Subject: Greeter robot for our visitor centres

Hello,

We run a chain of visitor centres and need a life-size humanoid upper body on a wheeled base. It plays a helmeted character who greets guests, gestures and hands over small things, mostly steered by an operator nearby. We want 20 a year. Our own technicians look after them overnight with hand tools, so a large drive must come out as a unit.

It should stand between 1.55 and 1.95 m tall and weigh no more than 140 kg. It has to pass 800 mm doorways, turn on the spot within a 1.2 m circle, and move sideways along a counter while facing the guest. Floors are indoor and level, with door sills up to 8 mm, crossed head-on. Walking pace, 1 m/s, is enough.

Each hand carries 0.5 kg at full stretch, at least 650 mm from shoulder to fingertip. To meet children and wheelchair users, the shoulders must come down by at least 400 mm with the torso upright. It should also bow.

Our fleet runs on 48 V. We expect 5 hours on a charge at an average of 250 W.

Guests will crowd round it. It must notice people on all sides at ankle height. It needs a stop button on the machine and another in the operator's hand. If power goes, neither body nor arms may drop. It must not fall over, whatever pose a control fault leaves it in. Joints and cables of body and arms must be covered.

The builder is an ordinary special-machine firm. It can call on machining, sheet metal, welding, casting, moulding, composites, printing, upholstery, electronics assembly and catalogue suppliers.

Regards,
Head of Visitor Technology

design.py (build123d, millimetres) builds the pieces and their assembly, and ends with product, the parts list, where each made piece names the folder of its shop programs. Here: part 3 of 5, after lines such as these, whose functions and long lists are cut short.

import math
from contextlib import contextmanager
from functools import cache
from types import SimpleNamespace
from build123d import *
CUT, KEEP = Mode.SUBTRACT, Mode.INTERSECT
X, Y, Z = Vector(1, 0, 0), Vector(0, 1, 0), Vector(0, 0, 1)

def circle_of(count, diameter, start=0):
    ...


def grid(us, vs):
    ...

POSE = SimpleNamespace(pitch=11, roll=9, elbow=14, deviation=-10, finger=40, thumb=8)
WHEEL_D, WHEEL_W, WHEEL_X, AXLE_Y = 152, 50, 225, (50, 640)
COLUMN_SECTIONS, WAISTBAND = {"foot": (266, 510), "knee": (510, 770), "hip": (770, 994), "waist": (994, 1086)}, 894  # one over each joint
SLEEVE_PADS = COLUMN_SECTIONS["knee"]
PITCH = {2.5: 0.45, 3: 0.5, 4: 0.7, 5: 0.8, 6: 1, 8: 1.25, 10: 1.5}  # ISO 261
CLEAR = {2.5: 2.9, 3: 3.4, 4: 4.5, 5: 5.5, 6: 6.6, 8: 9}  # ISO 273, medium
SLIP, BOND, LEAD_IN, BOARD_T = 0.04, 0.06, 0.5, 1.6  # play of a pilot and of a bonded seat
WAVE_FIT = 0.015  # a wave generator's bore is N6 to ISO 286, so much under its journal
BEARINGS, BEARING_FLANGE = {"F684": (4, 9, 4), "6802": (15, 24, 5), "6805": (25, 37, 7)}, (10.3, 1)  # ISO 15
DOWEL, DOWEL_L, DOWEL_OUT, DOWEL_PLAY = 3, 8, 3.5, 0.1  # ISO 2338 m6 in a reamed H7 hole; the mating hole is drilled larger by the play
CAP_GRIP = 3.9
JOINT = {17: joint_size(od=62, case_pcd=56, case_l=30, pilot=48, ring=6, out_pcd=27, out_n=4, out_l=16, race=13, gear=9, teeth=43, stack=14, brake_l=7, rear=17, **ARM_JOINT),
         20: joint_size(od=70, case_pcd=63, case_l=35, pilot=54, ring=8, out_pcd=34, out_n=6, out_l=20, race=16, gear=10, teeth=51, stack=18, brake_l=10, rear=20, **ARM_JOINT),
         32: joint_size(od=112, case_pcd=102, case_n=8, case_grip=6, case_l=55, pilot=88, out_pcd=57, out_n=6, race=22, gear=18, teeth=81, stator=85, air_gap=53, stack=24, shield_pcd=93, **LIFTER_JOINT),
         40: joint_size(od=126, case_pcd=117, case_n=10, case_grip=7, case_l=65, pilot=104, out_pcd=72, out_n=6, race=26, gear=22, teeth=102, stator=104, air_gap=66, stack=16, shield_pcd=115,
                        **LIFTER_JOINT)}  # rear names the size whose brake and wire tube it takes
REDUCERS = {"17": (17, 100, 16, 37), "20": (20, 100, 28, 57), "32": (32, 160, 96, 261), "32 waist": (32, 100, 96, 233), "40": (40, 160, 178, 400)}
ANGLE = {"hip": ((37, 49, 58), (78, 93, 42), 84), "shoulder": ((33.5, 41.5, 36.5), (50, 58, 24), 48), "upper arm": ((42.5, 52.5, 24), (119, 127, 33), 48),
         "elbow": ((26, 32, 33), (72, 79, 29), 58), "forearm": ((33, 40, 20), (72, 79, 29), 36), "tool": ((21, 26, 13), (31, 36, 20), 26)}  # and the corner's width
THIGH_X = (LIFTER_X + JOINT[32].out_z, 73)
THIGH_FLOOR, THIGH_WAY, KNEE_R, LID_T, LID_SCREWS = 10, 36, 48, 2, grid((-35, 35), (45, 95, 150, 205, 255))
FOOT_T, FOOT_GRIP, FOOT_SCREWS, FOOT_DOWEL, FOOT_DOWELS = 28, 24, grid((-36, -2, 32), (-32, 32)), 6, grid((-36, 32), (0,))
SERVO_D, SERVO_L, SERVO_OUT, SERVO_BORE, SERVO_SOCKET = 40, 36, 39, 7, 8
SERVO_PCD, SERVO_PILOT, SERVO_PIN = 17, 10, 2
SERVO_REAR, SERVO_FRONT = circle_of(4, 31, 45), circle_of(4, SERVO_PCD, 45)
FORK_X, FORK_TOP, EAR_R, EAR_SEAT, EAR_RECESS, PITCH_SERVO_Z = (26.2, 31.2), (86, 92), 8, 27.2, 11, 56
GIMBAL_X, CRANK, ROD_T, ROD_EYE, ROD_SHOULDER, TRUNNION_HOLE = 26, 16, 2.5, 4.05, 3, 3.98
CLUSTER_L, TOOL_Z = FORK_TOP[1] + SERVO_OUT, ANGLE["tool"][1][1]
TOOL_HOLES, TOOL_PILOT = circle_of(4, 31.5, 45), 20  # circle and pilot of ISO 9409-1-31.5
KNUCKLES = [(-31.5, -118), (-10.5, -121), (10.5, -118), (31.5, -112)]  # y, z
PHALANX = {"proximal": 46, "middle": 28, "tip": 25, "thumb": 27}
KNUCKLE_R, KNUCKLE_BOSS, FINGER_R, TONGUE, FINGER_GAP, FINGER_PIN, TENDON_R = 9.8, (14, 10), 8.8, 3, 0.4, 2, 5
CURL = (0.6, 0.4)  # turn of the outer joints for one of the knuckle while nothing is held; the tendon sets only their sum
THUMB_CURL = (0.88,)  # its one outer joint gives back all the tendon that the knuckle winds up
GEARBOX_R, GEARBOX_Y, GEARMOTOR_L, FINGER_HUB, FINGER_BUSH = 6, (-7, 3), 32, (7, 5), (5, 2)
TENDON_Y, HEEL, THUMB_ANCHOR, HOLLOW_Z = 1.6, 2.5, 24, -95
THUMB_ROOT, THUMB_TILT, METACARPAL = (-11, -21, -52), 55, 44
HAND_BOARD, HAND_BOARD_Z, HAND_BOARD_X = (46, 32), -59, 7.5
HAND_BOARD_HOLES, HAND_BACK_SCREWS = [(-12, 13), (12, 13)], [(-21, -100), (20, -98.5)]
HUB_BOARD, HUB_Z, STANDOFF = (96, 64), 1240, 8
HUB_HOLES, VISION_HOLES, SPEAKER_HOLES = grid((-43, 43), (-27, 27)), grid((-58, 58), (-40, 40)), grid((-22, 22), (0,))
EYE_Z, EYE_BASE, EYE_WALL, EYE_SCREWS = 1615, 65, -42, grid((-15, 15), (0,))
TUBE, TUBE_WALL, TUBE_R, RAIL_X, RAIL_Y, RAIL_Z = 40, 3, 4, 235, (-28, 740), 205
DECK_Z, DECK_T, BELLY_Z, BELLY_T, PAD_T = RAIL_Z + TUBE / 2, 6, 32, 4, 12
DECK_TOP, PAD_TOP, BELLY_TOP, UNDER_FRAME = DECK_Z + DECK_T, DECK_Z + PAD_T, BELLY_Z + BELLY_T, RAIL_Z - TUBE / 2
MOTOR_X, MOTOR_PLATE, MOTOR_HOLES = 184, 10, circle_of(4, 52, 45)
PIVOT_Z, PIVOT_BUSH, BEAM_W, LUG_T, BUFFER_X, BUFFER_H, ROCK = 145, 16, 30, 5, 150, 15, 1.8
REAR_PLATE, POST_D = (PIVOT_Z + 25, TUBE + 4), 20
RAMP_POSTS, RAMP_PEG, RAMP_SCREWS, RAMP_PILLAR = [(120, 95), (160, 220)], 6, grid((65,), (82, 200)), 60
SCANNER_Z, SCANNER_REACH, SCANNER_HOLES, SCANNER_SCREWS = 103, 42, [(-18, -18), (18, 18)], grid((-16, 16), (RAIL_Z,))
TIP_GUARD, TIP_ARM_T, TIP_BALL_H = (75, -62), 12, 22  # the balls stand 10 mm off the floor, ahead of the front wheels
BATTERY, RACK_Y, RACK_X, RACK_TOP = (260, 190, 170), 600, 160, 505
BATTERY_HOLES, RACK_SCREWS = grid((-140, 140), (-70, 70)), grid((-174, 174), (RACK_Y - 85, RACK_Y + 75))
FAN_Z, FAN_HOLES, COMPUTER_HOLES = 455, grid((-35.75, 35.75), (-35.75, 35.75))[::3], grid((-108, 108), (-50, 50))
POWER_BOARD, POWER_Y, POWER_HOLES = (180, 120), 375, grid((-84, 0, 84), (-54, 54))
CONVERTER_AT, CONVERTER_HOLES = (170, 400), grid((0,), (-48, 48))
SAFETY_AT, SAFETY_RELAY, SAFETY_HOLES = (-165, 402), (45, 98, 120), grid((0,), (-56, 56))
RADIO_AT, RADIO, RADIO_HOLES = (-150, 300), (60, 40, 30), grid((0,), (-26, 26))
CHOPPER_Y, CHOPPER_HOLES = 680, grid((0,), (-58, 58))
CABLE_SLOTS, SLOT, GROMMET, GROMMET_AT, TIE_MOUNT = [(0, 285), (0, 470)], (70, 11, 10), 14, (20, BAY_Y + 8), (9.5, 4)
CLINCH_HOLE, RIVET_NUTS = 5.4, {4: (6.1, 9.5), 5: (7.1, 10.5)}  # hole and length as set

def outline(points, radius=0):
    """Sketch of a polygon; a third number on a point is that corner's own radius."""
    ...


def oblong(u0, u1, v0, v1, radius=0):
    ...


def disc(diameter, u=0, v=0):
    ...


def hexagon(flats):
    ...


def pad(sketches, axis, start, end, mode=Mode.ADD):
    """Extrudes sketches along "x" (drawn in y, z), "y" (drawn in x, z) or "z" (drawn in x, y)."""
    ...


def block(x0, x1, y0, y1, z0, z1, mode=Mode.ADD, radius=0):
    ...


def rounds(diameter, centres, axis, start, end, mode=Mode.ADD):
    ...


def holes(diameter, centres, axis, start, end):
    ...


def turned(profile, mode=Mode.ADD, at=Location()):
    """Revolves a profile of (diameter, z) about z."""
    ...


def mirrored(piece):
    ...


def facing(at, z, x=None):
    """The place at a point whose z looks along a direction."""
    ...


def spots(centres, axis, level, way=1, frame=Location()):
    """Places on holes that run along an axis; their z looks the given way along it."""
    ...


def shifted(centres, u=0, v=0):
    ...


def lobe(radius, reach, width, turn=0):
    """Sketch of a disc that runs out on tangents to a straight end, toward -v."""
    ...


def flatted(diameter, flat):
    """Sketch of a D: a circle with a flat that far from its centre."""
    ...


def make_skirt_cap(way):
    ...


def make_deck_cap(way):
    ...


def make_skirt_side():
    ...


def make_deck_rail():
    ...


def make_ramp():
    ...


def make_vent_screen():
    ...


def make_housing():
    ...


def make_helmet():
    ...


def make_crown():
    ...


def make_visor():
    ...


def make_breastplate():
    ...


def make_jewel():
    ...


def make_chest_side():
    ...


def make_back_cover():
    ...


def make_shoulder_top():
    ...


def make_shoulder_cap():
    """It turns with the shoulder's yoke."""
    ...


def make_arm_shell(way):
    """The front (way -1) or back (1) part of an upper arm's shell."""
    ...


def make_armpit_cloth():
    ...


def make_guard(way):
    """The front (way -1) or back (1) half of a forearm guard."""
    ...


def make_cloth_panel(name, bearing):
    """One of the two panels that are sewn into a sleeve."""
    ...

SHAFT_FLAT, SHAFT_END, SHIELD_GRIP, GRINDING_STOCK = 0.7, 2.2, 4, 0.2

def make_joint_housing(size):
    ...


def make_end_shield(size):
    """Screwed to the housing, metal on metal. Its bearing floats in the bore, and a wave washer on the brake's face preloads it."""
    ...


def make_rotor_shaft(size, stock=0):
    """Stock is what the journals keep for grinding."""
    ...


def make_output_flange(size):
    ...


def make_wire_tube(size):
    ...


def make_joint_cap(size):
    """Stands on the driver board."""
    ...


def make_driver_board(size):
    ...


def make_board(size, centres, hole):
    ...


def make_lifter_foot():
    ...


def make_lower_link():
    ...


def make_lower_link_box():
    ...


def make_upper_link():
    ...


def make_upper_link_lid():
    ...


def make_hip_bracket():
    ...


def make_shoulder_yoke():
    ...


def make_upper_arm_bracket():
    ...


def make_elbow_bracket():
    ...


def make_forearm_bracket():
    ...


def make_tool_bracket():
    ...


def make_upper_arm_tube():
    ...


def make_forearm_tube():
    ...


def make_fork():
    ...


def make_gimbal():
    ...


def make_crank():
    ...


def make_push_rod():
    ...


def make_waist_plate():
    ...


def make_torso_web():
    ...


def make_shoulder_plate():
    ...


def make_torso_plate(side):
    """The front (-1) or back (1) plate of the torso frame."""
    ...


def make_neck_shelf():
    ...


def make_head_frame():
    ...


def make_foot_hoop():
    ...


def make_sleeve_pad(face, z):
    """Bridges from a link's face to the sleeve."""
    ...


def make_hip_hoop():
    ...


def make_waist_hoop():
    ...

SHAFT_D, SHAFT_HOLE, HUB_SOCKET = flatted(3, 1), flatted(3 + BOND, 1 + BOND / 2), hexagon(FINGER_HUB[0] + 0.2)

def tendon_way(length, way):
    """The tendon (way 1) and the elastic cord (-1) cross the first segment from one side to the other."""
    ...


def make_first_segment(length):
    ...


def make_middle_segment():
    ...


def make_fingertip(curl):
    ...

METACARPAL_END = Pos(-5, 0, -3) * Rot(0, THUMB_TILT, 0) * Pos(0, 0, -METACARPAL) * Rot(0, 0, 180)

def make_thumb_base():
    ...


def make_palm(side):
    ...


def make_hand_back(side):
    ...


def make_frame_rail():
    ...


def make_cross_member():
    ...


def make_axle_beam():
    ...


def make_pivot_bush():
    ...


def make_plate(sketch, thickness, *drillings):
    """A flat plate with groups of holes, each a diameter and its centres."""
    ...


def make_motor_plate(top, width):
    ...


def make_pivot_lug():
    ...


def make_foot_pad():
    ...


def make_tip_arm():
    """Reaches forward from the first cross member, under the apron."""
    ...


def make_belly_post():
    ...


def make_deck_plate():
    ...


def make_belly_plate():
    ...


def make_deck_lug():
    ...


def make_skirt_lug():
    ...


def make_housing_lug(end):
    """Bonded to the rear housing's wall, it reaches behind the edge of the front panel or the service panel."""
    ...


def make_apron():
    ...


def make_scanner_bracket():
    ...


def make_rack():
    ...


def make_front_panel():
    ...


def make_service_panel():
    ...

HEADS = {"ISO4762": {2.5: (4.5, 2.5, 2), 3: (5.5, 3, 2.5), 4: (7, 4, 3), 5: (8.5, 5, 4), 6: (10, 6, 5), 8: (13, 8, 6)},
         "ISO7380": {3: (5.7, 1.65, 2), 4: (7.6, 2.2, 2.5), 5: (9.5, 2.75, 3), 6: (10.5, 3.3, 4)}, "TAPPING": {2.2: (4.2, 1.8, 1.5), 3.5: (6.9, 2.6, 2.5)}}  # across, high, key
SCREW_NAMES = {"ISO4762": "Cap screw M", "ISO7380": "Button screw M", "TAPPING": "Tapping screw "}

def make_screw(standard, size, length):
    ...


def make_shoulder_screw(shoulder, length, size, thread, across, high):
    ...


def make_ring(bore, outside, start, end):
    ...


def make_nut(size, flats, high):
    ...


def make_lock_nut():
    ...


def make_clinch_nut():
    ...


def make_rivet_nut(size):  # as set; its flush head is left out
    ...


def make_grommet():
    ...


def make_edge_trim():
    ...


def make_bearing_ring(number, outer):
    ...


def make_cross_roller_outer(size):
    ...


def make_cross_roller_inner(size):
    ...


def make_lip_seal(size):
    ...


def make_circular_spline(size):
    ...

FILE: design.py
def make_flexspline(size):
    j = JOINT[size]
    with BuildPart() as part:
        turned([(j.tube + 6, 3 - j.race), (j.teeth, 3 - j.race), (j.teeth, j.gear_z + 2), (j.teeth - 1.2, j.gear_z + 2), (j.teeth - 1.2, 1 - j.race), (j.tube + 6, 1 - j.race)])
    return part.part


def shaft_bore(j, start, end, play=0):
    pad(flatted(j.journal + play, j.journal / 2 - SHAFT_FLAT + SLIP / 2), "z", start, end, CUT)


def make_wave_generator(size):
    j = JOINT[size]
    with BuildPart() as part:
        pad(disc(j.teeth - 1.4), "z", j.gear_z + 2, -j.race - 1)
        shaft_bore(j, j.gear_z, 0, -WAVE_FIT)
    return part.part


def make_stator(size):
    j = JOINT[size]
    top, bottom, outside, bore = j.stator_z, j.stator_z - j.stack, j.stator - BOND, j.air_gap + 0.5
    with BuildPart() as part:
        turned([(bore + 3, top), (outside - 2, top), (outside, top - 1), (outside, bottom + 2), (outside - 3, bottom + 2), (outside - 3, bottom), (bore + 3, bottom),
                (bore + 3, bottom + 2), (bore, bottom + 2), (bore, top - 2), (bore + 3, top - 2)])
        pad([Rot(0, 0, 30 * k) * oblong(0, bore / 2 + 1, -0.8, 0.8) for k in range(12)], "z", bottom, top, CUT)  # slot mouths
    return part.part


def make_rotor(size):
    j = JOINT[size]
    return make_ring(j.journal + 3 + BOND, j.air_gap - 0.5, j.stator_z - j.stack + 1.5, j.stator_z - 1.5)


def make_brake_magnet(size):
    j = JOINT[size]
    bore, z = j.journal + 6, j.magnet_z
    with BuildPart() as part:
        turned([(bore, j.brake_z), (j.brake_d, j.brake_z), (j.brake_d, z), (bore, z), (bore, z + 1.4), (j.brake_d - 10, z + 1.4), (j.brake_d - 10, z + 3.6), (bore, z + 3.6)])
        holes(CLEAR[j.cap_m], j.brake_holes, "z", z, 0)
    return part.part


def make_brake_disc(size):
    j = JOINT[size]
    with BuildPart() as part:
        pad(disc(j.brake_d - 11), "z", j.magnet_z + 1.5, j.magnet_z + 3.5)
        pad(disc(j.journal + 5), "z", j.magnet_z, j.brake_z - 0.5)
        shaft_bore(j, j.magnet_z, 0, SLIP)
    return part.part


def make_code_disc(size):
    j = JOINT[size]
    d = j.journal
    with BuildPart() as part:
        turned([(0, -0.5), (d + 10, -0.5), (d + 10, -3), (d + 17, -3), (d + 17, -4.5), (d + 8, -4.5), (d + 8, -SHAFT_END), (0, -SHAFT_END)])
        shaft_bore(j, -3, 0)
    return part.part


def make_wire_bush(hole, bundle):
    """Lines the hole of a driver board and grips the wires, so that they twist in the tube and not at their plug."""
    with BuildPart() as part:
        turned([(bundle + 2, -1.2), (hole + 1, -1.2), (hole + 2, 0), (hole, 0), (hole, BOARD_T), (hole + 2, BOARD_T), (hole + 2, BOARD_T + 0.8), (hole - 1, BOARD_T + 0.8), (bundle, 0.6), (bundle, -0.6)])
    return part.part


def make_servo_case():
    with BuildPart() as part:
        turned([(SERVO_BORE, 0), (SERVO_D - 1, 0), (SERVO_D, 0.5), (SERVO_D, SERVO_L - 1), (SERVO_D - 2, SERVO_L), (26.1, SERVO_L), (26.1, SERVO_L - 6), (SERVO_BORE, SERVO_L - 6)])
        holes(3, SERVO_REAR, "z", 0, 7)
        for side in (1, -1):
            block(-5.5, 5.5, side * (SERVO_D / 2 - 2), side * SERVO_D, SERVO_SOCKET - 3, SERVO_SOCKET + 3, CUT)  # JST PH sockets
    return part.part


def make_servo_output():
    with BuildPart() as part:
        pilot = SERVO_PILOT - SLIP
        turned([(SERVO_BORE, SERVO_L - 5.9), (26, SERVO_L - 5.9), (26, SERVO_OUT), (pilot, SERVO_OUT), (pilot, SERVO_OUT + 1), (pilot - 1, SERVO_OUT + 1.5), (SERVO_BORE, SERVO_OUT + 1.5)])
        rounds(SERVO_PIN, circle_of(1, SERVO_PCD), "z", SERVO_OUT, SERVO_OUT + 2)
        holes(2.5, SERVO_FRONT, "z", SERVO_OUT - 6, SERVO_OUT)
    return part.part


def make_finger_gearmotor():
    with BuildPart() as part:
        pad(lobe(GEARBOX_R, GEARMOTOR_L, 2 * GEARBOX_R, 180), "y", *GEARBOX_Y)
        for side in (1, -1):
            block(side * (GEARBOX_R - 1.1), side * 10, -10, 10, 13, 15, CUT)
        holes(3.05, [(0, 0)], "y", -10, 10)
    return part.part


def make_finger_motor_shaft(tail):
    with BuildPart() as part:
        pad(disc(3), "y", tail, GEARBOX_Y[1] + FINGER_GAP)
        pad(SHAFT_D, "y", 0, GEARBOX_Y[1] + FINGER_GAP + FINGER_HUB[1])
    return part.part


def make_finger_hub():
    with BuildPart() as part:
        pad(hexagon(FINGER_HUB[0]) - SHAFT_HOLE, "y", 0, FINGER_HUB[1])
    return part.part


WHEEL_HUB = (WHEEL_X - WHEEL_W / 2 - MOTOR_X, WHEEL_X + 12 - MOTOR_X)  # along the gearmotor's shaft


def make_wheel_gearmotor():
    with BuildPart() as part:
        turned([(17.1, 3), (40, 3), (40, 0), (60, 0), (60, -58), (0, -58), (0, -20), (17.1, -20)])
        block(-30, 30, -30, 30, -172, -58, radius=6)
        holes(5, MOTOR_HOLES, "z", -10, 0)
    return part.part


def make_wheel_shaft():
    start, end = WHEEL_HUB
    with BuildPart() as part:
        turned([(0, -19.9), (17, -19.9), (17, start), (14.98, start), (14.98, end - 1), (14, end - 0.5), (5, end - 0.5), (5, end - 16), (0, end - 16)])
        pad(oblong(-2.5, 2.5, start + 4, end - 5, 2.4), "x", 4.5, 9.5)  # DIN 6885 key, 5 x 5
    return part.part


def make_mecanum_wheel(hand):  # its rollers are drawn fast to the hub
    rollers, ring, half = 10, WHEEL_D / 2 - 13, WHEEL_W / 2
    with BuildPart() as part:
        turned([(15, -half), (116, -half), (116, 3 - half), (50, 3 - half), (50, half - 3), (116, half - 3), (116, half), (30, half), (30, 12), (15, 12)])
        block(0, 9.8, -2.52, 2.52, -half, half, CUT)
        with BuildPart(mode=Mode.PRIVATE) as roller:
            with BuildSketch(Plane.XZ):
                with BuildLine():
                    ThreePointArc((10.8, -24), (13, 0), (10.8, 24))
                    Polyline((10.8, 24), (3, 24), (3, 31), (0, 31), (0, -31), (3, -31), (3, -24), (10.8, -24))
                make_face()
            revolve(axis=Axis.Z)
            for way in (1, -1):
                block(-17, 5, -5, 5, way * 26, way * 30)
        add([Rot(0, 0, 360 * k / rollers) * Pos(ring, 0, 0) * Rot(hand * 45, 0, 0) * roller.part for k in range(rollers)])
    return part.part


def make_unit(size, centres, hole, fins=0):
    """A cased unit on a 2 mm foot plate."""
    x, y, z = size[0] / 2, size[1] / 2, size[2]
    u, v = max(x, max(c[0] for c in centres) + 6), max(y, max(c[1] for c in centres) + 6)
    with BuildPart() as part:
        add(make_plate(oblong(-u, u, -v, v, 3), 2, (hole, centres)))
        block(-x, x, -y, y, 2, z, radius=3)
        if fins:
            step = 2 * x / (2 * fins - 1)
            pad([oblong(-x + step * (2 * k + 1), -x + step * (2 * k + 2), -y, y) for k in range(fins - 1)], "z", z - 10, z, CUT)
    return part.part


def make_scanner():
    with BuildPart() as part:
        block(-25, 25, -25, 25, 0, 34, radius=4)
        turned([(0, 34), (44, 34), (38, 58), (42, 58), (42, 68), (38, 70), (0, 70)])
        holes(3, SCANNER_HOLES, "z", 0, 6)
    return part.part


def make_fan():
    with BuildPart() as part:
        add(make_plate(oblong(-40, 40, -40, 40, 4), 15, (CLEAR[4], FAN_HOLES), (76, [(0, 0)])))
        pad(disc(32), "z", 0, 14)
        pad([Rot(0, 0, 360 * k / 7) * outline([(10, -4), (38.5, 0), (36, 14), (10, 4)]) for k in range(7)], "z", 6, 8)
    return part.part


def make_panel_unit(thread, front, behind):
    """A unit for a round panel hole: its profile before the panel, and its threaded barrel behind."""
    with BuildPart() as part:
        turned([(0, -behind), (thread, -behind), (thread, 0), *front, (0, front[-1][1])])
    return part.part


def make_tip_ball():
    with BuildPart() as part:
        turned([(0, 16), (8, 16), (8, 0), (30, 0), (30, -13), (22, -17), (0, -17)])
        with Locations((0, 0, 9.5 - TIP_BALL_H)):
            Sphere(9.5)
    return part.part


def make_pillar():
    with BuildPart() as part:
        pad(hexagon(7), "z", 0, RAMP_PILLAR)
        pad(disc(4), "z", -DECK_T, 0)
        holes(4, [(0, 0)], "z", RAMP_PILLAR - 18, RAMP_PILLAR)
    return part.part


def make_tie_mount():
    half, high = TIE_MOUNT[0] / 2, TIE_MOUNT[1]
    with BuildPart() as part:
        block(-half, half, -half, half, 0, 1, radius=1)
        block(-3.5, 3.5, -2, 2, 1, high)
        block(-2, 2, -half, half, 1, high - 1, CUT)
    return part.part


def make_stereo_camera():
    with BuildPart() as part:
        block(-46, 46, -14, 14, 0, 16, radius=6)
        rounds(14, grid((-EYE_BASE / 2, EYE_BASE / 2), (0,)), "z", 16, 30)  # M12 lenses
        holes(9, grid((-EYE_BASE / 2, EYE_BASE / 2), (0,)), "z", 29, 30)
        holes(3, EYE_SCREWS, "z", 0, 6)
    return part.part


# ================================================================ list of pieces
PIECES, MAKERS, SHAPES = {}, {}, {}
ALU, SHEET_ALU, STEEL = "aluminium 6061-T6", "aluminium 5052-H32", "mild steel S235"
ARMOUR, DECK_PAINT, SKIRT_PAINT, HOUSING_PAINT = "#5d5d72 paint", "#2b2b36 paint", "#1b1a22 paint", "#43424f paint"
GLOVE, BLACK, ANODISED, COATED, CLOTH_BLACK = "#626272 plastic", "black plastic", "#202024 anodised", "black paint", "#1c1b20 fabric"
SIDES, PANELS = {1: "left", -1: "right"}, {"back": 90, "front": -90}


def made(name, material, finish, maker, *sizes, **more):
    PIECES[name] = {"folder": name.lower().replace(" ", "_").replace("-", "_"), "material": material, "finish": finish, **more}
    MAKERS[name] = (maker, sizes)


def made_pair(name, material, finish, maker, *sizes):
    made(f"{name} left", material, finish, maker, *sizes)
    made(f"{name} right", material, finish, make_opposite, maker, *sizes)


def make_opposite(maker, *sizes):
    return mirrored(shape(maker, sizes))


def shape(maker, sizes):
    if (key := (maker, repr(sizes))) not in SHAPES:
        SHAPES[key] = maker(*sizes)
    return SHAPES[key]


def bought(name, what, maker, *sizes, **more):
    PIECES[name], MAKERS[name] = {"bought": what, **more}, (maker, sizes)


def threads(size, centres, start, end, male=False, pitch=None):
    return [{"male": male, "d": size, "pitch": pitch or PITCH[size], "from": [*c, start], "to": [*c, end]} for c in centres]


made("Helmet", "PA12", ARMOUR, make_helmet)
made("Helmet crown", "PA12", ARMOUR, make_crown)
made("Visor", "PC", "#202026 smoked plastic", make_visor)  # half-mirror visor sheet, left bare: the cameras see through it
made("Breastplate", "PA12", ARMOUR, make_breastplate)
made("Chest jewel", "resin", "#c8c8d2 paint", make_jewel)
made("Back cover", "PA12", ARMOUR, make_back_cover)
made_pair("Chest side", "PA12", ARMOUR, make_chest_side)
made_pair("Shoulder top", "PA12", ARMOUR, make_shoulder_top)
made_pair("Shoulder cap", "PA12", ARMOUR, make_shoulder_cap)
made_pair("Upper arm shell front", "PA12", ARMOUR, make_arm_shell, -1)
made_pair("Upper arm shell back", "PA12", ARMOUR, make_arm_shell, 1)
made_pair("Forearm guard front", "PA12", ARMOUR, make_guard, -1)
made_pair("Forearm guard back", "PA12", ARMOUR, make_guard, 1)
for panel, looks in PANELS.items():
    for name in list(COLUMN_SECTIONS)[:-1]:
        made(f"Column sleeve {name} {panel}", "fabric", CLOTH_BLACK, make_cloth_panel, name, looks)
made_pair("Cuff panel", "fabric", "#383842 fabric", make_cloth_panel, "cuff", 0)
made("Neck sleeve panel", "fabric", CLOTH_BLACK, make_cloth_panel, "neck", 0)
made("Waist sleeve panel", "fabric", CLOTH_BLACK, make_cloth_panel, "waist", 90)
made("Lower sleeve pad", "foam", "black foam", make_sleeve_pad, ANGLE["hip"][0][1], SLEEVE_PADS[0])
made("Upper sleeve pad", "foam", "black foam", make_sleeve_pad, THIGH_X[1] + LID_T, SLEEVE_PADS[1])
made_pair("Armpit cloth", "fabric", CLOTH_BLACK, make_armpit_cloth)
made_pair("Arm sleeve outer", "fabric", CLOTH_BLACK, make_cloth_panel, "elbow", 0)
made_pair("Arm sleeve inner", "fabric", CLOTH_BLACK, make_cloth_panel, "elbow", 180)
made("Skirt nose", "ABS", SKIRT_PAINT, make_skirt_cap, 1)
made("Skirt tail", "ABS", SKIRT_PAINT, make_skirt_cap, -1)
made("Skirt side", "ABS", SKIRT_PAINT, make_skirt_side)
made("Deck nose", "ABS", DECK_PAINT, make_deck_cap, 1)
made("Deck tail", "ABS", DECK_PAINT, make_deck_cap, -1)
made_pair("Deck side cover", "ABS", DECK_PAINT, make_deck_rail)
made_pair("Deck top cover", "PA12", DECK_PAINT, make_ramp)
made_pair("Rear housing", "ABS", HOUSING_PAINT, make_housing)
made("Vent screen", SHEET_ALU, "#55555e paint", make_vent_screen)
made("Deck lug", "PA12", BLACK, make_deck_lug)
made("Skirt lug", "PA12", BLACK, make_skirt_lug)
made("Housing lug front", "PA12", BLACK, make_housing_lug, "front")
made("Housing lug rear", "PA12", BLACK, make_housing_lug, "rear")
made("Frame side tube", STEEL, COATED, make_frame_rail)
made("Cross member", STEEL, COATED, make_cross_member)
made("Axle beam", STEEL, COATED, make_axle_beam)
made("Front motor plate", STEEL, COATED, make_motor_plate, UNDER_FRAME, TUBE)
made("Rear motor plate", STEEL, COATED, make_motor_plate, *REAR_PLATE)
made("Pivot lug", STEEL, COATED, make_pivot_lug)
made("Lifter pad", STEEL, COATED, make_foot_pad)
made("Tip guard arm", STEEL, COATED, make_tip_arm)
made("Belly post", STEEL, COATED, make_belly_post)
made("Belly plate", STEEL, COATED, make_belly_plate)
made("Pivot bush", "phosphor bronze", "bronze", make_pivot_bush)
made("Deck plate", ALU, ANODISED, make_deck_plate)
made_pair("Apron", SHEET_ALU, COATED, make_apron)
made("Scanner bracket", SHEET_ALU, ANODISED, make_scanner_bracket)
made("Rack", "steel DC01", COATED, make_rack)
made("Front panel", SHEET_ALU, SKIRT_PAINT, make_front_panel)
made("Service panel", "steel DC01", SKIRT_PAINT, make_service_panel)
made("Lifter pedestal", ALU, "aluminium", make_lifter_foot)
made("Lower link", ALU, "aluminium", make_lower_link)
made("Lower link box", SHEET_ALU, "aluminium", make_lower_link_box)
made("Upper link", ALU, "aluminium", make_upper_link)
made("Upper link lid", SHEET_ALU, "aluminium", make_upper_link_lid)
made("Hip bracket", ALU, "aluminium", make_hip_bracket)
made("Waist plate", ALU, ANODISED, make_waist_plate)
made("Torso front plate", ALU, ANODISED, make_torso_plate, -1)

made("Torso back plate", ALU, ANODISED, make_torso_plate, 1)
made("Torso web", SHEET_ALU, ANODISED, make_torso_web)
made_pair("Shoulder plate", ALU, ANODISED, make_shoulder_plate)
made("Neck shelf", ALU, ANODISED, make_neck_shelf)
made("Shoulder yoke", ALU, ANODISED, make_shoulder_yoke)
made("Upper arm bracket", ALU, ANODISED, make_upper_arm_bracket)
made("Upper arm tube", ALU, ANODISED, make_upper_arm_tube)
made("Elbow bracket", ALU, ANODISED, make_elbow_bracket)
made("Forearm bracket", ALU, ANODISED, make_forearm_bracket)
made("Forearm tube", ALU, ANODISED, make_forearm_tube)
made("Gimbal fork", ALU, ANODISED, make_fork)
made("Gimbal", ALU, ANODISED, make_gimbal)
made("Servo crank", ALU, ANODISED, make_crank)
made("Push rod", "phosphor bronze", "bronze", make_push_rod)
made("Tool bracket", ALU, ANODISED, make_tool_bracket)
made("Head frame", "PA12", BLACK, make_head_frame)
made("Sleeve hoop bottom", "PA12", BLACK, make_foot_hoop)
made("Sleeve hoop hip", "PA12", BLACK, make_hip_hoop)
made("Sleeve hoop waist", "PA12", BLACK, make_waist_hoop)
made("Finger first segment", "PA12", GLOVE, make_first_segment, PHALANX["proximal"])
made("Finger middle segment", "PA12", GLOVE, make_middle_segment)
made("Finger tip", "PA12", GLOVE, make_fingertip, CURL[0])
made("Thumb base", "PA12", GLOVE, make_thumb_base)
made("Thumb first segment", "PA12", GLOVE, make_first_segment, PHALANX["thumb"])
made("Thumb tip", "PA12", GLOVE, make_fingertip, *THUMB_CURL)
made("Arm driver board", "FR4", "green", make_driver_board, 20)
made("Elbow driver board", "FR4", "green", make_driver_board, 17)
made("Lifter driver board", "FR4", "green", make_driver_board, 32)
made("Arm joint cap", "PA12", BLACK, make_joint_cap, 20)
made("Lifter joint cap", "PA12", BLACK, make_joint_cap, 32)
made("Hand board", "FR4", "green", make_board, HAND_BOARD, HAND_BOARD_HOLES, 2.4)
made("Hub board", "FR4", "green", make_board, HUB_BOARD, HUB_HOLES, 3.2)
made("Power board", "FR4", "green", make_board, POWER_BOARD, POWER_HOLES, 3.2)
for side, hand in SIDES.items():
    made(f"Palm {hand}", "PA12", GLOVE, make_palm, side)
    made(f"Hand back {hand}", "PA12", GLOVE, make_hand_back, side)
    bought(f"Mecanum wheel {hand}", f"mecanum wheel 152 mm, {hand}-hand rollers, 15 mm keyed bore, 60 kg", make_mecanum_wheel, side, grams=1300, finish="#3c3c42 plastic")

for size, j in JOINT.items():
    made(f"Joint housing {size}", ALU, ANODISED, make_joint_housing, size)
    made(f"End shield {size}", ALU, ANODISED, make_end_shield, size)
    made(f"Rotor shaft {size}", "stainless steel 303", "steel", make_rotor_shaft, size)
    made(f"Output flange {size}", "aluminium 7075-T6", ANODISED, make_output_flange, size)
    motor = f"frameless BLDC motor {j.stator} x {j.stack}, 48 V, " + {17: "0.3 N m, 90 W", 20: "0.5 N m, 150 W", 32: "1.6 N m, 250 W"}[j.rear]
    bought(f"Stator {size}", motor, make_stator, size, grams={17: 62, 20: 92, 32: 430, 40: 450}[size], finish="copper")
    bought(f"Rotor {size}", motor, make_rotor, size, grams={17: 24, 20: 35, 32: 190, 40: 230}[size], finish="steel")
    if size == j.rear:
        made(f"Wire tube {size}", ALU, ANODISED, make_wire_tube, size)
        torque, grams = {17: (0.2, (32, 8)), 20: (0.4, (45, 10)), 32: (2.5, (300, 45))}[size]
        brake = f"spring-applied brake {j.brake_d} x {j.brake_l}, 48 V, {torque} N m"
        bought(f"Brake magnet {size}", brake, make_brake_magnet, size, grams=grams[0], finish="zinc steel")
        bought(f"Brake disc {size}", brake, make_brake_disc, size, grams=grams[1], finish="steel")
for size in (20, 32):
    j = JOINT[size]
    bought(f"Wave washer {j.seat}", f"wave spring washer for bearing {j.bearing}, {j.seat - 4} x {j.seat - 0.3}, 2 mm free, 1 mm fitted", make_ring, j.seat - 4, j.seat - 0.3, 0, 1,
           grams=0.4, material="spring steel", finish="blackened steel")
    bought(f"Code disc {j.journal}", f"reflective encoder disc with index on an aluminium push-on hub, {j.journal} mm D bore", make_code_disc, size, grams=4, finish="aluminium")
    bought(f"Output encoder ring {j.tube}", f"absolute encoder ring magnet {j.tube + 11} x 1.5, diametral, on a plastic push-on hub, {j.tube} mm bore", make_ring, j.tube, j.tube + 11, -4.5, -3,
           grams=3, finish="steel")
    bought(f"Tube bush {j.tube}", f"polymer plain bush {j.tube} x {j.bore} x {j.bush}", make_ring, j.tube + 0.1, j.bore + 0.08, 0, j.bush, grams=0.3, material="POM", finish="white plastic")
for name, (size, bundle) in {"Arm": (20, 3), "Elbow": (17, 2.2), "Lifter": (32, 4.6)}.items():
    hole = JOINT[size].board_hole
    bought(f"{name} wire bush", f"slit rubber strain relief grommet for a {hole} mm hole and {bundle} mm cable", make_wire_bush, hole, bundle, grams=0.3, material="rubber EPDM", finish="black rubber")
for kind, (size, ratio, *_) in REDUCERS.items():
    j, reducer = JOINT[size], f"flat strain wave reducer size {size}, {ratio}:1, with cross roller bearing and lip seal, its input bored N6"
    grams = {17: (150, 85, 95, 28, 50), 20: (230, 140, 125, 42, 90), 32: (720, 580, 540, 130, 430), 40: (850, 1150, 700, 220, 680)}[size]
    bought(f"Cross roller outer ring {kind}", reducer, make_cross_roller_outer, size, grams=grams[0], finish="blackened steel")
    bought(f"Cross roller inner ring {kind}", reducer, make_cross_roller_inner, size, grams=grams[1], finish="steel", threads=threads(j.out_m, j.out_holes, 2.5, 5 - j.race))
    bought(f"Circular spline {kind}", reducer, make_circular_spline, size, grams=grams[2], finish="blackened steel")
    bought(f"Flexspline {kind}", reducer, make_flexspline, size, grams=grams[3], finish="steel")
    bought(f"Wave generator {kind}", reducer, make_wave_generator, size, grams=grams[4], finish="steel")
    bought(f"Lip seal {kind}", reducer, make_lip_seal, size, grams=2, material="rubber NBR", finish="black rubber")
for ring, grams in (("inner", 0.35), ("outer", 0.85)):
    bought(f"Bearing F684 {ring}", "flanged ball bearing F684ZZ", make_bearing_ring, "F684", ring == "outer", grams=grams, finish="steel")
    for number in ("6802", "6805"):
        bought(f"Bearing {number} {ring}", f"BEARING {number}", make_bearing_ring, number, ring == "outer")

SERVO = "hollow-shaft servo actuator 40 mm, 48 V 20 W, 100:1, 3.3 N m rated, absolute encoder, CAN driver"
FINGER_DRIVE = "N20 worm gear motor 6 V 1.5 W, 1000:1, 0.5 N m, with encoder"
WHEEL_DRIVE = "servo gearmotor 60 mm, 48 V 200 W, planetary 20:1, with 0.32 N m brake and its release input, encoder and CAN driver"  # the four brakes slow the robot at 0.27 g
bought("Servo case", SERVO, make_servo_case, grams=160, finish=ANODISED, threads=threads(3, SERVO_REAR, 0, 7))
bought("Servo output", SERVO, make_servo_output, grams=30, finish="blackened steel", threads=threads(2.5, SERVO_FRONT, SERVO_OUT, SERVO_OUT - 6))
for name, ends, tail in (("Finger", "double-ended shaft", GEARBOX_Y[0] - FINGER_GAP - FINGER_BUSH[1]), ("Thumb swing", "single shaft", GEARBOX_Y[0] + 0.5)):
    bought(f"{name} gearmotor", f"{FINGER_DRIVE}, {ends}", make_finger_gearmotor, grams=16, finish="grey paint")
    bought(f"{name} gearmotor shaft", f"{FINGER_DRIVE}, {ends}", make_finger_motor_shaft, tail, grams=1, finish="steel")
bought("Wheel gearmotor", WHEEL_DRIVE, make_wheel_gearmotor, grams=2500, finish=ANODISED, threads=threads(5, MOTOR_HOLES, 0, -10))
bought("Wheel gearmotor shaft", WHEEL_DRIVE, make_wheel_shaft, grams=110, finish="steel", threads=threads(5, [(0, 0)], WHEEL_HUB[1] - 0.5, WHEEL_HUB[1] - 16))
bought("Wheel washer", "DIN 6340 type end washer 5.3 x 24 x 3", make_ring, 5.3, 24, 0, 3, grams=10, finish="zinc steel")
bought("Axle pivot bolt", "ISO 7379 shoulder screw 12 x 50, M10", make_shoulder_screw, 12, 50, 10, 16, 18, 9, grams=70, finish="blackened steel", threads=threads(10, [(0, 0)], -50, -66, True))
bought("Axle pivot nut", "ISO7040 M10", make_lock_nut)
bought("Tip guard ball", "ball transfer unit 30 x 22, 19 mm ball, M8 stud, 120 kg", make_tip_ball, grams=90, finish="blackened steel", threads=threads(8, [(0, 0)], 0, 16, True))
bought("Cover pillar", f"hexagon pillar M4 x {RAMP_PILLAR}, male and female", make_pillar, grams=19, finish="zinc steel",
       threads=threads(4, [(0, 0)], 0, -DECK_T, True) + threads(4, [(0, 0)], RAMP_PILLAR, RAMP_PILLAR - 18))
bought("Axle buffer", "rubber buffer 20 x 15", make_ring, 0, 20, 0, BUFFER_H, grams=6, material="rubber NR", finish="black rubber")
bought("Rod pivot screw, thread lock", "low-head shoulder screw 4 x 3, M3", make_shoulder_screw, 4, ROD_SHOULDER, 3, 4.5, 7, 2, grams=1, finish="blackened steel",
       threads=threads(3, [(0, 0)], -ROD_SHOULDER, -ROD_SHOULDER - 4.5, True))
bought("Clocking dowel", f"ISO2338 {DOWEL}x{DOWEL_L}", make_ring, 0, DOWEL, 0, DOWEL_L)
bought("Pedestal dowel", f"ISO2338 {FOOT_DOWEL}x16", make_ring, 0, FOOT_DOWEL, 0, 16)
bought("Trunnion pin", "ISO2338 4x10", make_ring, 0, 4, 0, 10)
bought("Finger pin", "knurled hinge pin 2 x 16, stainless", make_ring, 0, FINGER_PIN, 0, 16, grams=0.4, finish="steel")
bought("Insert M3", "INSERT M3x4", make_ring, 3, 4, -4, 0)
bought("Finger hub", "steel hex hub 7 x 5, 3 mm D bore", make_finger_hub, grams=1.4, finish="blackened steel")
bought("Finger bush", "steel spacer bush 3 x 5 x 2", make_ring, 3 + BOND, FINGER_BUSH[0], 0, FINGER_BUSH[1], grams=0.2, finish="blackened steel")
bought("Clinch nut M4", "CLINCH M4", make_clinch_nut)
for size, (_, length) in RIVET_NUTS.items():
    bought(f"Rivet nut M{size}", f"blind rivet nut M{size}, flush head, knurled steel", make_rivet_nut, size, grams=1.5, finish="zinc steel", set=True, threads=threads(size, [(0, 0)], -4.5, -length))
bought("Cable grommet", "push-in rubber grommet, 10 mm bore, for a 14 mm hole in 2 mm sheet", make_grommet, grams=1, material="rubber EPDM", finish="black rubber")
bought("Edge grommet", "rubber grommet strip for 6 mm plate, 310 mm", make_edge_trim, grams=8, material="rubber EPDM", finish="black rubber")
bought("Board spacer", "nylon spacer 3.2 x 6 x 8", make_ring, 3.2, 6, 0, STANDOFF, grams=0.2, material="PA6", finish="white plastic")
bought("Cable tie mount", "self-adhesive cable tie mount 9.5 x 9.5", make_tie_mount, grams=0.3, material="PA6", finish=BLACK)
bought("Battery", "Li-ion battery pack 48 V 30 Ah with BMS protection, thermistor, 30 A fuse and a separate reverse-blocking 10 A charge port", make_unit, BATTERY, BATTERY_HOLES, CLEAR[5], grams=12000, finish="#2f4f7a plastic")
bought("Control computer", "fanless control computer 12 V 35 W with two CAN ports, Ethernet and Wi-Fi", make_unit, (200, 140, 62), COMPUTER_HOLES, CLEAR[4], 14, grams=2000, finish=ANODISED)
bought("Vision computer", "vision computer 18 to 60 V 20 W with four CAN ports, Wi-Fi and audio amplifier", make_unit, (104, 92, 40), VISION_HOLES, CLEAR[4], 10, grams=450, finish=ANODISED)
bought("Converter", "DC-DC converter 48 V to 12 V, 120 W", make_unit, (50, 82, 32), CONVERTER_HOLES, CLEAR[4], 6, grams=300, finish="aluminium")
bought("Safety relay", "two-channel safety relay 48 V 3 W with monitored reset, one instant and two delayed contacts", make_unit, SAFETY_RELAY, SAFETY_HOLES, CLEAR[4], grams=280, finish="yellow plastic")
bought("Radio stop receiver", "receiver of a hand-held radio emergency stop, 18 to 60 V 2 W, two safety contacts, with its sender", make_unit, RADIO, RADIO_HOLES, CLEAR[4], grams=90, finish=BLACK)
bought("Brake chopper", "brake chopper with finned resistor, 56 V 100 W", make_unit, (62, 102, 26), CHOPPER_HOLES, CLEAR[4], 5, grams=320, finish="aluminium")
bought("Speaker", "enclosed speaker 4 ohm 3 W", make_unit, (32, 32, 16), SPEAKER_HOLES, CLEAR[3], grams=25, finish=BLACK)
bought("Laser scanner", "2D laser scanner 50 x 50 x 70, 10 m, 5 V 4 W, USB", make_scanner, grams=130, finish=BLACK, threads=threads(3, SCANNER_HOLES, 0, 6))
bought("Stereo camera", "USB stereo camera with microphones, 65 mm base, 5 V 2 W", make_stereo_camera, grams=90, finish=BLACK, threads=threads(3, EYE_SCREWS, 0, 6))
bought("Fan", "fan 80 x 15, 12 V 2 W", make_fan, grams=60, finish=BLACK)
for name, what, thread, front, behind in [
        ("Emergency stop button", "emergency stop button 22 mm, two NC contacts, 60 V 2 A", 22, [(29, 0), (29, 16), (22, 16), (22, 31), (60, 31), (60, 38), (44, 45)], 30),
        ("Reset button", "push button 22 mm, one NO contact, 60 V 2 A", 22, [(29, 0), (29, 9), (22, 9), (22, 12)], 30),
        ("Brake release button", "push button 22 mm, one NO contact, 60 V 2 A", 22, [(29, 0), (29, 9), (22, 9), (22, 12)], 30),
        ("Main switch", "rotary battery isolator switch 22 mm, 60 V 50 A", 22, [(42, 0), (42, 6), (28, 6), (24, 22)], 30),
        ("Charge socket", "charge socket 22 mm with pilot contact, 60 V 10 A", 22, [(28, 0), (28, 3), (20, 3), (20, 10)], 30)]:
    bought(name, what, make_panel_unit, thread, front, behind, grams=50, finish="red plastic" if "stop" in name else BLACK, threads=threads(thread, [(0, 0)], 0, -behind, True, 1))
    bought(f"Panel nut M{thread}", f"panel nut M{thread} x 1", make_nut, thread, thread + 6, 4, grams=6, finish="zinc steel", threads=threads(thread, [(0, 0)], 0, 4, pitch=1))


# ================================================================ fits, to ISO 286
JOURNAL_FIT, BORE_M7 = {15: [0, 0.009], 25: [0, 0.011]}, {9: [-0.015, 0], 24: [-0.021, 0], 37: [-0.025, 0]}  # journals from their size to the top of k5
TOLERANCES = {}


def on_skin(diameter, z):
    return [0, diameter / 2, z]


def held_to(at, size, position, ra=1.6):
    return {"at": at, "size": size, "position": position, "ra": ra}


def toleranced(name, datums, *features):
    TOLERANCES[name] = {"general": "ISO 2768-mK", "datums": datums, "features": list(features)}


for size, j in JOINT.items():
    pilot = on_skin(j.pilot - SLIP, j.gear_z + 0.3)
    toleranced(f"Joint housing {size}", [on_skin(j.pilot + 1, j.gear_z), pilot], held_to(pilot, "h7", 0.03),
               held_to(on_skin(j.seat, j.gear_z - 3), BORE_M7[j.seat], 0.03, 0.8), held_to(on_skin(j.stator, j.stator_z - 3), "H7", 0.03))
    pilot = on_skin(j.stator - SLIP, j.rear_z + 1)
    toleranced(f"End shield {size}", [on_skin(j.stator + 2, j.rear_z), pilot], held_to(pilot, "h7", 0.03), held_to(on_skin(j.seat, j.shield_z - 3), "H7", 0.03, 0.8))
    front, rear = on_skin(j.journal, j.stator_z + 2), on_skin(j.journal, j.shield_z - 2)
    toleranced(f"Rotor shaft {size}", [on_skin(j.journal + 1, j.stator_z), front], *(held_to(at, JOURNAL_FIT[j.journal], 0.01, 0.4) for at in (front, rear)))
    pilot = on_skin(j.tube + 6 - SLIP, 0)
    toleranced(f"Output flange {size}", [on_skin(j.flange - 2, 2.5), pilot], held_to(pilot, "h7", 0.03), held_to(on_skin(j.spigot - SLIP, j.out_z + 1), "h7", 0.03),
               held_to([*j.dowel, j.out_z - 2], "H7", 0.04))
seats = [[side * (EAR_SEAT + 2), 0, 0] for side in SIDES]
toleranced("Gimbal fork", [[0, 9, FORK_TOP[1]], seats[0]], *(held_to(at, BORE_M7[BEARINGS["F684"][1]], 0.1, 0.8) for at in seats))


# ================================================================ where the copies stand, in the order of assembly
PLACES, BODIES, ORDER = {}, {"base": []}, [[]]
JOINS, JOINTS, DRIVES, COUPLES, LOOPS, STOPS, SLINGS, BENDS, TENDONS, TOOLS, HARNESSES = ([] for _ in range(11))
HERE = Location()


def point(frame, *at):
    return [round(v, 3) for v in (frame * Pos(*at)).position]


def heading(frame, way):
    return [round(v, 6) for v in (frame * Pos(way)).position - frame.position]


def copy(name, body, place=HERE):
    PLACES.setdefault(name, []).append(place)
    BODIES.setdefault(body, []).append(label := f"{name}-{len(PLACES[name])}")
    return label


def step(labels, frame, *moves):
    """Copies go in together; the moves lead from their place outward."""
    if len(moves) == 1:
        ORDER[-1].append({"put": labels, "from": heading(frame, moves[0].normalized()), "travel": round(moves[0].length)})
    else:
        ORDER[-1].append({"put": labels, **({"path": [heading(frame, m) for m in moves]} if moves else {})})
    return labels


def put(name, body, place=HERE, *moves):
    return step([copy(name, body, place)], place, *moves)[0]


def screws(standard, size, length, body, places, reach=0):
    name = f"{SCREW_NAMES[standard]}{size}x{length}" + ("" if standard == "TAPPING" else ", thread lock")
    bought(name, f"{standard} {'' if standard == 'TAPPING' else 'M'}{size}x{length}", make_screw, standard, size, length, finish="blackened steel")
    return step([copy(name, body, place) for place in places], places[0], Z * (length + 2 + reach))


CAP, BUTTON, TAPPING = HEADS


@contextmanager
def aside(name, frame=HERE, *moves):
    """What is put within is built on the bench, and goes in as one."""
    ORDER.append([])
    yield
    steps = ORDER.pop()
    ORDER[-1].append({"group": name, "steps": steps})
    step([f"@{name}"], frame, *moves)


def join(how, first, *others):
    JOINS.extend([first, other, how] for other in others)


def hinge(name, on, moves, frame, axis, travel=None, drawn=0, **more):
    JOINTS.append({"name": name, "type": "hinge", "on": on, "moves": moves, "at": point(frame, 0, 0, 0), "axis": heading(frame, axis),
                   **({"range": [round(v - drawn, 2) for v in travel]} if travel else {}), **more})


def drive(name, by, rated, peak, speed, brake=False):
    DRIVES.append({"joint": name, "by": list(by), "rated": rated, "peak": peak, "speed": speed, "brake": brake})


def bearing(number, fixed, turning, place, *moves):
    return step([copy(f"Bearing {number} outer", fixed, place), copy(f"Bearing {number} inner", turning, place)], place, *moves)


def strain_wave_joint(name, kind, case_body, out_body, case, out, speed, *moves, outlet_for=None):
    """Builds a joint on the bench and screws its case to the link; its hinge is the last one listed. Only stator, rotor and tube are bonded: the rest comes apart with a puller."""
    size, ratio, *torques = REDUCERS[str(kind)]
    j, spin, back = JOINT[size], f"{name} rotor", Z * -90
    turn = round(Vector(JOINTS[-1]["axis"]).dot(Vector(heading(case, Z)))) * (1 if JOINTS[-1]["moves"] == out_body else -1)
    board_place = case * Pos(0, 0, j.board_z) * Rot(180, 0, 0)
    with aside(name, case, *moves):
        housing = put(f"Joint housing {size}", case_body, case)
        front = bearing(j.bearing, case_body, spin, case * Pos(0, 0, j.stator_z), back)
        stator = put(f"Stator {size}", case_body, case, back)
        with aside(spin, case, back):
            shaft, rotor = put(f"Rotor shaft {size}", spin, case), put(f"Rotor {size}", spin, case, back)
            join("press", shaft, put(f"Tube bush {j.tube}", spin, case * Pos(0, 0, j.magnet_z - SHAFT_END), back))
        rear = bearing(j.bearing, case_body, spin, case * Pos(0, 0, j.brake_z + 1), back)
        put(f"End shield {size}", case_body, case, back)
        screws(CAP, j.cap_m, 10, case_body, spots(j.shield_holes, "z", j.rear_z - SHIELD_GRIP, -1, case), 25)
        put(f"Wave washer {j.seat}", case_body, case * Pos(0, 0, j.brake_z), back)
        brake = step([copy(f"Brake magnet {j.rear}", case_body, case), copy(f"Brake disc {j.rear}", spin, case)], case, back)[0]
        screws(CAP, j.cap_m, 2 * (j.brake_l // 2) + 6, case_body, spots(j.brake_holes, "z", j.magnet_z, -1, case))
        code_disc = put(f"Code disc {j.journal}", spin, case * Pos(0, 0, j.magnet_z), back)
        wave = put(f"Wave generator {kind}", spin, case, Z * 50)  # against an anvil under the shaft's rear end, which spares the bearings
        *_, flexspline = step([copy(f"{part} {kind}", body, place) for part, body, place in (
            ("Cross roller outer ring", case_body, case), ("Circular spline", case_body, case), ("Lip seal", case_body, case),
            ("Cross roller inner ring", out_body, out), ("Flexspline", out_body, out))], case, Z * 50)
        with aside(f"{name} output", out, Z * 130):
            flange, tube = put(f"Output flange {size}", out_body, out), put(f"Wire tube {j.rear}", out_body, out, Z * -20)
            join("press", flange, put("Clocking dowel", out_body, out * Pos(*j.dowel, j.out_z + DOWEL_OUT - DOWEL_L), Z * 12))
        encoder = put(f"Output encoder ring {j.tube}", out_body, out * Pos(0, 0, j.magnet_z), back)
        board = put(f"{outlet_for or j.family} driver board", case_body, board_place, Z * 20)
        bush = put(f"{outlet_for or j.family} wire bush", case_body, board_place, Z * 10)
        cap = put(f"{j.family} joint cap", case_body, board_place * Pos(0, 0, BOARD_T), Z * 30)
        screws(CAP, j.cap_m, 10, case_body, spots(j.cap_holes, "z", BOARD_T + CAP_GRIP, 1, board_place))
    screws(CAP, j.case_m, j.case_l, case_body, spots(j.case_holes, "z", j.case_grip, 1, case))
    join("glue", tube, flange)
    join("glue", housing, stator)
    join("glue", shaft, rotor)
    join("press", housing, front[0])
    join("press", tube, encoder)
    join("press", shaft, front[1], rear[1], wave, code_disc)  # on k5 journals; flats carry the torque of the last two, and the wave generator's fit its thrust
    hinge(spin, case_body, spin, case, Z)
    COUPLES.append({"follows": spin, "drive": name, "ratio": -ratio * turn, "between": [wave, flexspline], "unit": True})
    drive(name, (stator, rotor), *torques, speed, True)
    return SimpleNamespace(name=name, j=j, case=case, housing=housing, board=board, bush=bush, cap=cap, stator=stator, encoder=encoder, brake=brake)


def output_screws(size, body, out, grip):
    j = JOINT[size]
    return screws(CAP, j.out_m, j.out_l, body, spots(j.out_holes, "z", j.out_z + grip, 1, out))


def servo(case_body, out_body, case, *moves, out=None):
    return step([copy("Servo case", case_body, case), copy("Servo output", out_body, out or case)], case, *moves)


def cluster(name, axes, parent, carried, frame, tool, speeds, *moves):
    """Three servos whose axes meet: each axis is a name, a range and its angle as drawn."""
    fork, gimbal, crank, rod = (f"{name} {part}" for part in ("fork", "gimbal", "crank", "rod"))
    twist_at, pitch_at, roll_at = frame * Pos(0, 0, FORK_TOP[1]), frame * facing((-FORK_X[0], 0, PITCH_SERVO_Z), X, -Z), frame * facing((0, SERVO_L / 2, 0), -Y, X)
    with aside(name, frame, *moves):
        fork_copy, gimbal_copy = put("Gimbal fork", fork, frame), put("Gimbal", gimbal, frame, Z * -50)
        # Each pin is pressed flush into its bearing on the bench. A flat ram then drives pin and outer ring home together,
        # against an anvil between the cheeks of the empty gimbal, so that no force passes through the balls
        for side, hand in SIDES.items():
            seat, root = (spots([(0, 0)], "x", side * x, side, frame)[0] for x in (EAR_SEAT, FORK_X[1] - 10))
            with aside(f"{name} {hand} trunnion", seat, Z * 15):
                outer, inner = bearing("F684", fork, gimbal, seat)
                pin = put("Trunnion pin", gimbal, root, Z * -10)
            join("press", pin, gimbal_copy, inner)
            join("press", fork_copy, outer)
        twist = servo(fork, parent, twist_at, Z * 20)
        screws(CAP, 3, 12, fork, spots(SERVO_REAR, "z", FORK_TOP[0], -1, frame))
        with aside(crank, frame, Y * 60):
            pitch = servo(fork, crank, pitch_at)
            put("Servo crank", crank, pitch_at * Pos(0, 0, SERVO_OUT), Z * 20)
            screws(CAP, 2.5, 8, crank, spots(SERVO_FRONT, "z", SERVO_OUT + 3, 1, pitch_at))
        screws(BUTTON, 3, 10, fork, spots(SERVO_REAR, "z", FORK_X[0] - FORK_X[1], -1, pitch_at))
        roll = servo(gimbal, carried, roll_at, Z * 40, out=tool * facing((-SERVO_L / 2, 0, 0), X, Z))
        screws(BUTTON, 3, 10, gimbal, spots(SERVO_REAR, "z", -4, -1, roll_at))
        put("Push rod", rod, frame * facing((GIMBAL_X + (ROD_SHOULDER - ROD_T) / 2, CRANK, 0), X, Y), Z * 20)
        for body, z in ((gimbal, 0), (crank, PITCH_SERVO_Z)):
            last = put("Rod pivot screw, thread lock", body, spots([(CRANK, z)], "x", GIMBAL_X + ROD_SHOULDER, 1, frame)[0], Z * 12)
    for (axis, travel, drawn), on, moves, way, by, speed in zip(axes, (parent, fork, gimbal), (fork, gimbal, carried), (Z, X, Y), (twist, pitch, roll), speeds):
        hinge(axis, on, moves, frame, way, travel, drawn)
        drive(axis, by, 3.3, 4.8, speed)
    hinge(crank, fork, crank, pitch_at, Z)
    hinge(rod, crank, rod, frame * Pos(GIMBAL_X + ROD_SHOULDER / 2, CRANK, PITCH_SERVO_Z), X)
    LOOPS.append({"between": [rod, gimbal], "at": point(frame, GIMBAL_X + ROD_SHOULDER / 2, CRANK, 0), "axis": heading(frame, X)})
    return SimpleNamespace(name=name, frame=frame, fork=fork_copy, last=last, servos=[(twist[0], twist_at), (pitch[0], pitch_at), (roll[0], roll_at)])


def tool_bracket(body, tool, carrier):
    """Screws a palm or the head frame to its bracket."""
    join("press", carrier, *step([copy("Insert M3", body, p) for p in spots(TOOL_HOLES, "z", -TOOL_Z, 1, tool)], tool, Z * 10))  # melted in
    bracket = put("Tool bracket", body, tool, Z * 20)
    screws(BUTTON, 3, 8, body, spots(TOOL_HOLES, "z", -ANGLE["tool"][1][0], 1, tool))
    return bracket


def tool_screws(body, tool):
    screws(CAP, 2.5, 8, body, spots(SERVO_FRONT, "x", ANGLE["tool"][0][0] + 3, 1, tool))


def gearmotor(name, kind, fixed, turning, case, shaft):
    motor, axle = step([copy(f"{kind} gearmotor", fixed, case), copy(f"{kind} gearmotor shaft", turning, shaft)], case)
    drive(name, (motor, axle), 0.3, 0.5, 90)
    return motor, axle


def digit(name, parent, knuckle, anchor, segments, curls, drawn, *moves):
    """A gearmotor turns the knuckle. That winds a tendon round its case, which curls the other joints; a stretched elastic cord straightens them."""
    place, body = knuckle * Rot(0, drawn, 0), f"{name} 1"
    lines = {1: [[parent, point(knuckle, GEARBOX_R + 0.4, TENDON_Y, z), heading(knuckle, -Z)] for z in (anchor, 0)], -1: []}
    with aside(name, knuckle, *moves):
        motor, axle = gearmotor(name, "Finger", parent, body, knuckle, place)
        hinge(name, parent, body, knuckle, Y, (0, 90), drawn)
        before = put(segments[0][0], body, place, Z * -25)
        join("glue", put("Finger hub", body, place * Pos(0, GEARBOX_Y[1] + FINGER_GAP), Y * 12), axle, before)  # flat and hexagon carry the torque
        join("glue", put("Finger bush", body, place * facing((0, GEARBOX_Y[0] - FINGER_GAP, 0), -Y, X), Z * 8), before)
        for way, line in lines.items():
            a, b = tendon_way(segments[0][1], way)
            line += [[body, point(place, *p), heading(place, (b - a).normalized())] for p in (a, b)]
        for k, ((_, length), (piece, own), curl) in enumerate(zip(segments, segments[1:], curls)):
            place, parent, body = place * Pos(0, 0, -length) * Rot(0, drawn * curl, 0), body, f"{name} {k + 2}"
            segment = put(piece, body, place, Z * -25)
            join("press", before, put("Finger pin", parent, place * facing((0, -8, 0), Y, X), Z * 20))
            hinge(body, parent, body, place, Y, (0, 90 * curl), drawn * curl)
            COUPLES.append({"follows": body, "drive": name, "ratio": curl, "cable": True})
            for way, line in lines.items():
                line += [[body, point(place, -way * TENDON_R, way * TENDON_Y, z), heading(place, -Z)] for z in (-8, -15 if "tip" in piece else 8 - own)]
            before = segment
    TENDONS.extend([{"d": 0.5, "finish": "steel", "through": lines[1]}, {"d": 1, "finish": "black rubber", "through": lines[-1]}])  # wire rope; elastic cord
    return motor, knuckle


def build_hand(side, frame, tool):
    name, turn = SIDES[side], Rot(0, 0, 90 - 90 * side)
    body, root = f"{name} hand", frame * Pos(side * THUMB_ROOT[0], *THUMB_ROOT[1:]) * turn
    swing, board_at = root * facing((0, 0, GEARBOX_Y[1] + 1), Y * side, X * side), frame * facing((side * HAND_BOARD_X, 0, HAND_BOARD_Z), X * side, Y * side)
    with aside(body, tool, X * 70):
        palm = put(f"Palm {name}", body, frame)
        with aside(f"{name} thumb root", frame, Y * -60):
            motor, axle = gearmotor(f"{name} thumb swing", "Thumb swing", body, f"{name} thumb base", swing, root * facing((0, 0, GEARBOX_Y[1] + 1), Y, X))
            hinge(f"{name} thumb swing", body, f"{name} thumb base", root, Z * side, (0, 70))
            hub, base = put("Finger hub", f"{name} thumb base", root * facing((0, 0, 0), Y, X), Y * 12), put("Thumb base", f"{name} thumb base", root, Z * -30)
            join("glue", hub, axle, base)
            thumb = digit(f"{name} thumb", f"{name} thumb base", root * METACARPAL_END, THUMB_ANCHOR, [("Thumb first segment", PHALANX["thumb"]), ("Thumb tip", PHALANX["tip"])],
                          THUMB_CURL, POSE.thumb, Z * -40)
        join("glue", base, thumb[0])
        join("glue", palm, motor)
        fingers = [digit(f"{name} {finger}", body, frame * Pos(0, y, z) * turn, HOLLOW_Z - z, [("Finger first segment", PHALANX["proximal"]), ("Finger middle segment", PHALANX["middle"]),
                         ("Finger tip", PHALANX["tip"])], CURL, POSE.finger, X * 40) for finger, (y, z) in zip(FINGERS, KNUCKLES)]
        board = put("Hand board", body, board_at, Z * 30)
        screws(TAPPING, 2.2, 6.5, body, spots(HAND_BOARD_HOLES, "z", BOARD_T, 1, board_at))
        put(f"Hand back {name}", body, frame, X * side * 30)
        screws(TAPPING, 2.2, 9.5, body, spots(shifted(HAND_BACK_SCREWS, -2 * side), "x", side * (GEARBOX_R + 4), side, frame))
        bracket = tool_bracket(body, tool, palm)
    tool_screws(body, tool)
    TOOLS.append({"on": palm, "at": point(frame, -side * 20, 0, -100), "payload_kg": 0.5})
    return SimpleNamespace(name=name, side=side, frame=frame, tool=tool, palm=palm, board=board, bracket=bracket, fingers=fingers, thumb=thumb, swing=(motor, swing))


FINGERS = ("index finger", "middle finger", "ring finger", "little finger")


def sleeve(panels, bodies, *hems):
    """Two cloth panels round a joint."""
    labels = [copy(name, bodies[0], place) for name, place in panels]
    for label in labels:
        ORDER[-1].append({"put": [label], "in_place": "tied"})  # wrapped round
        SLINGS.append([label, *bodies])
        join("glue", label, *hems)  # by self-adhesive hook-and-loop tape
    join("sew", *labels)  # one of the two seams is a zip
    return labels
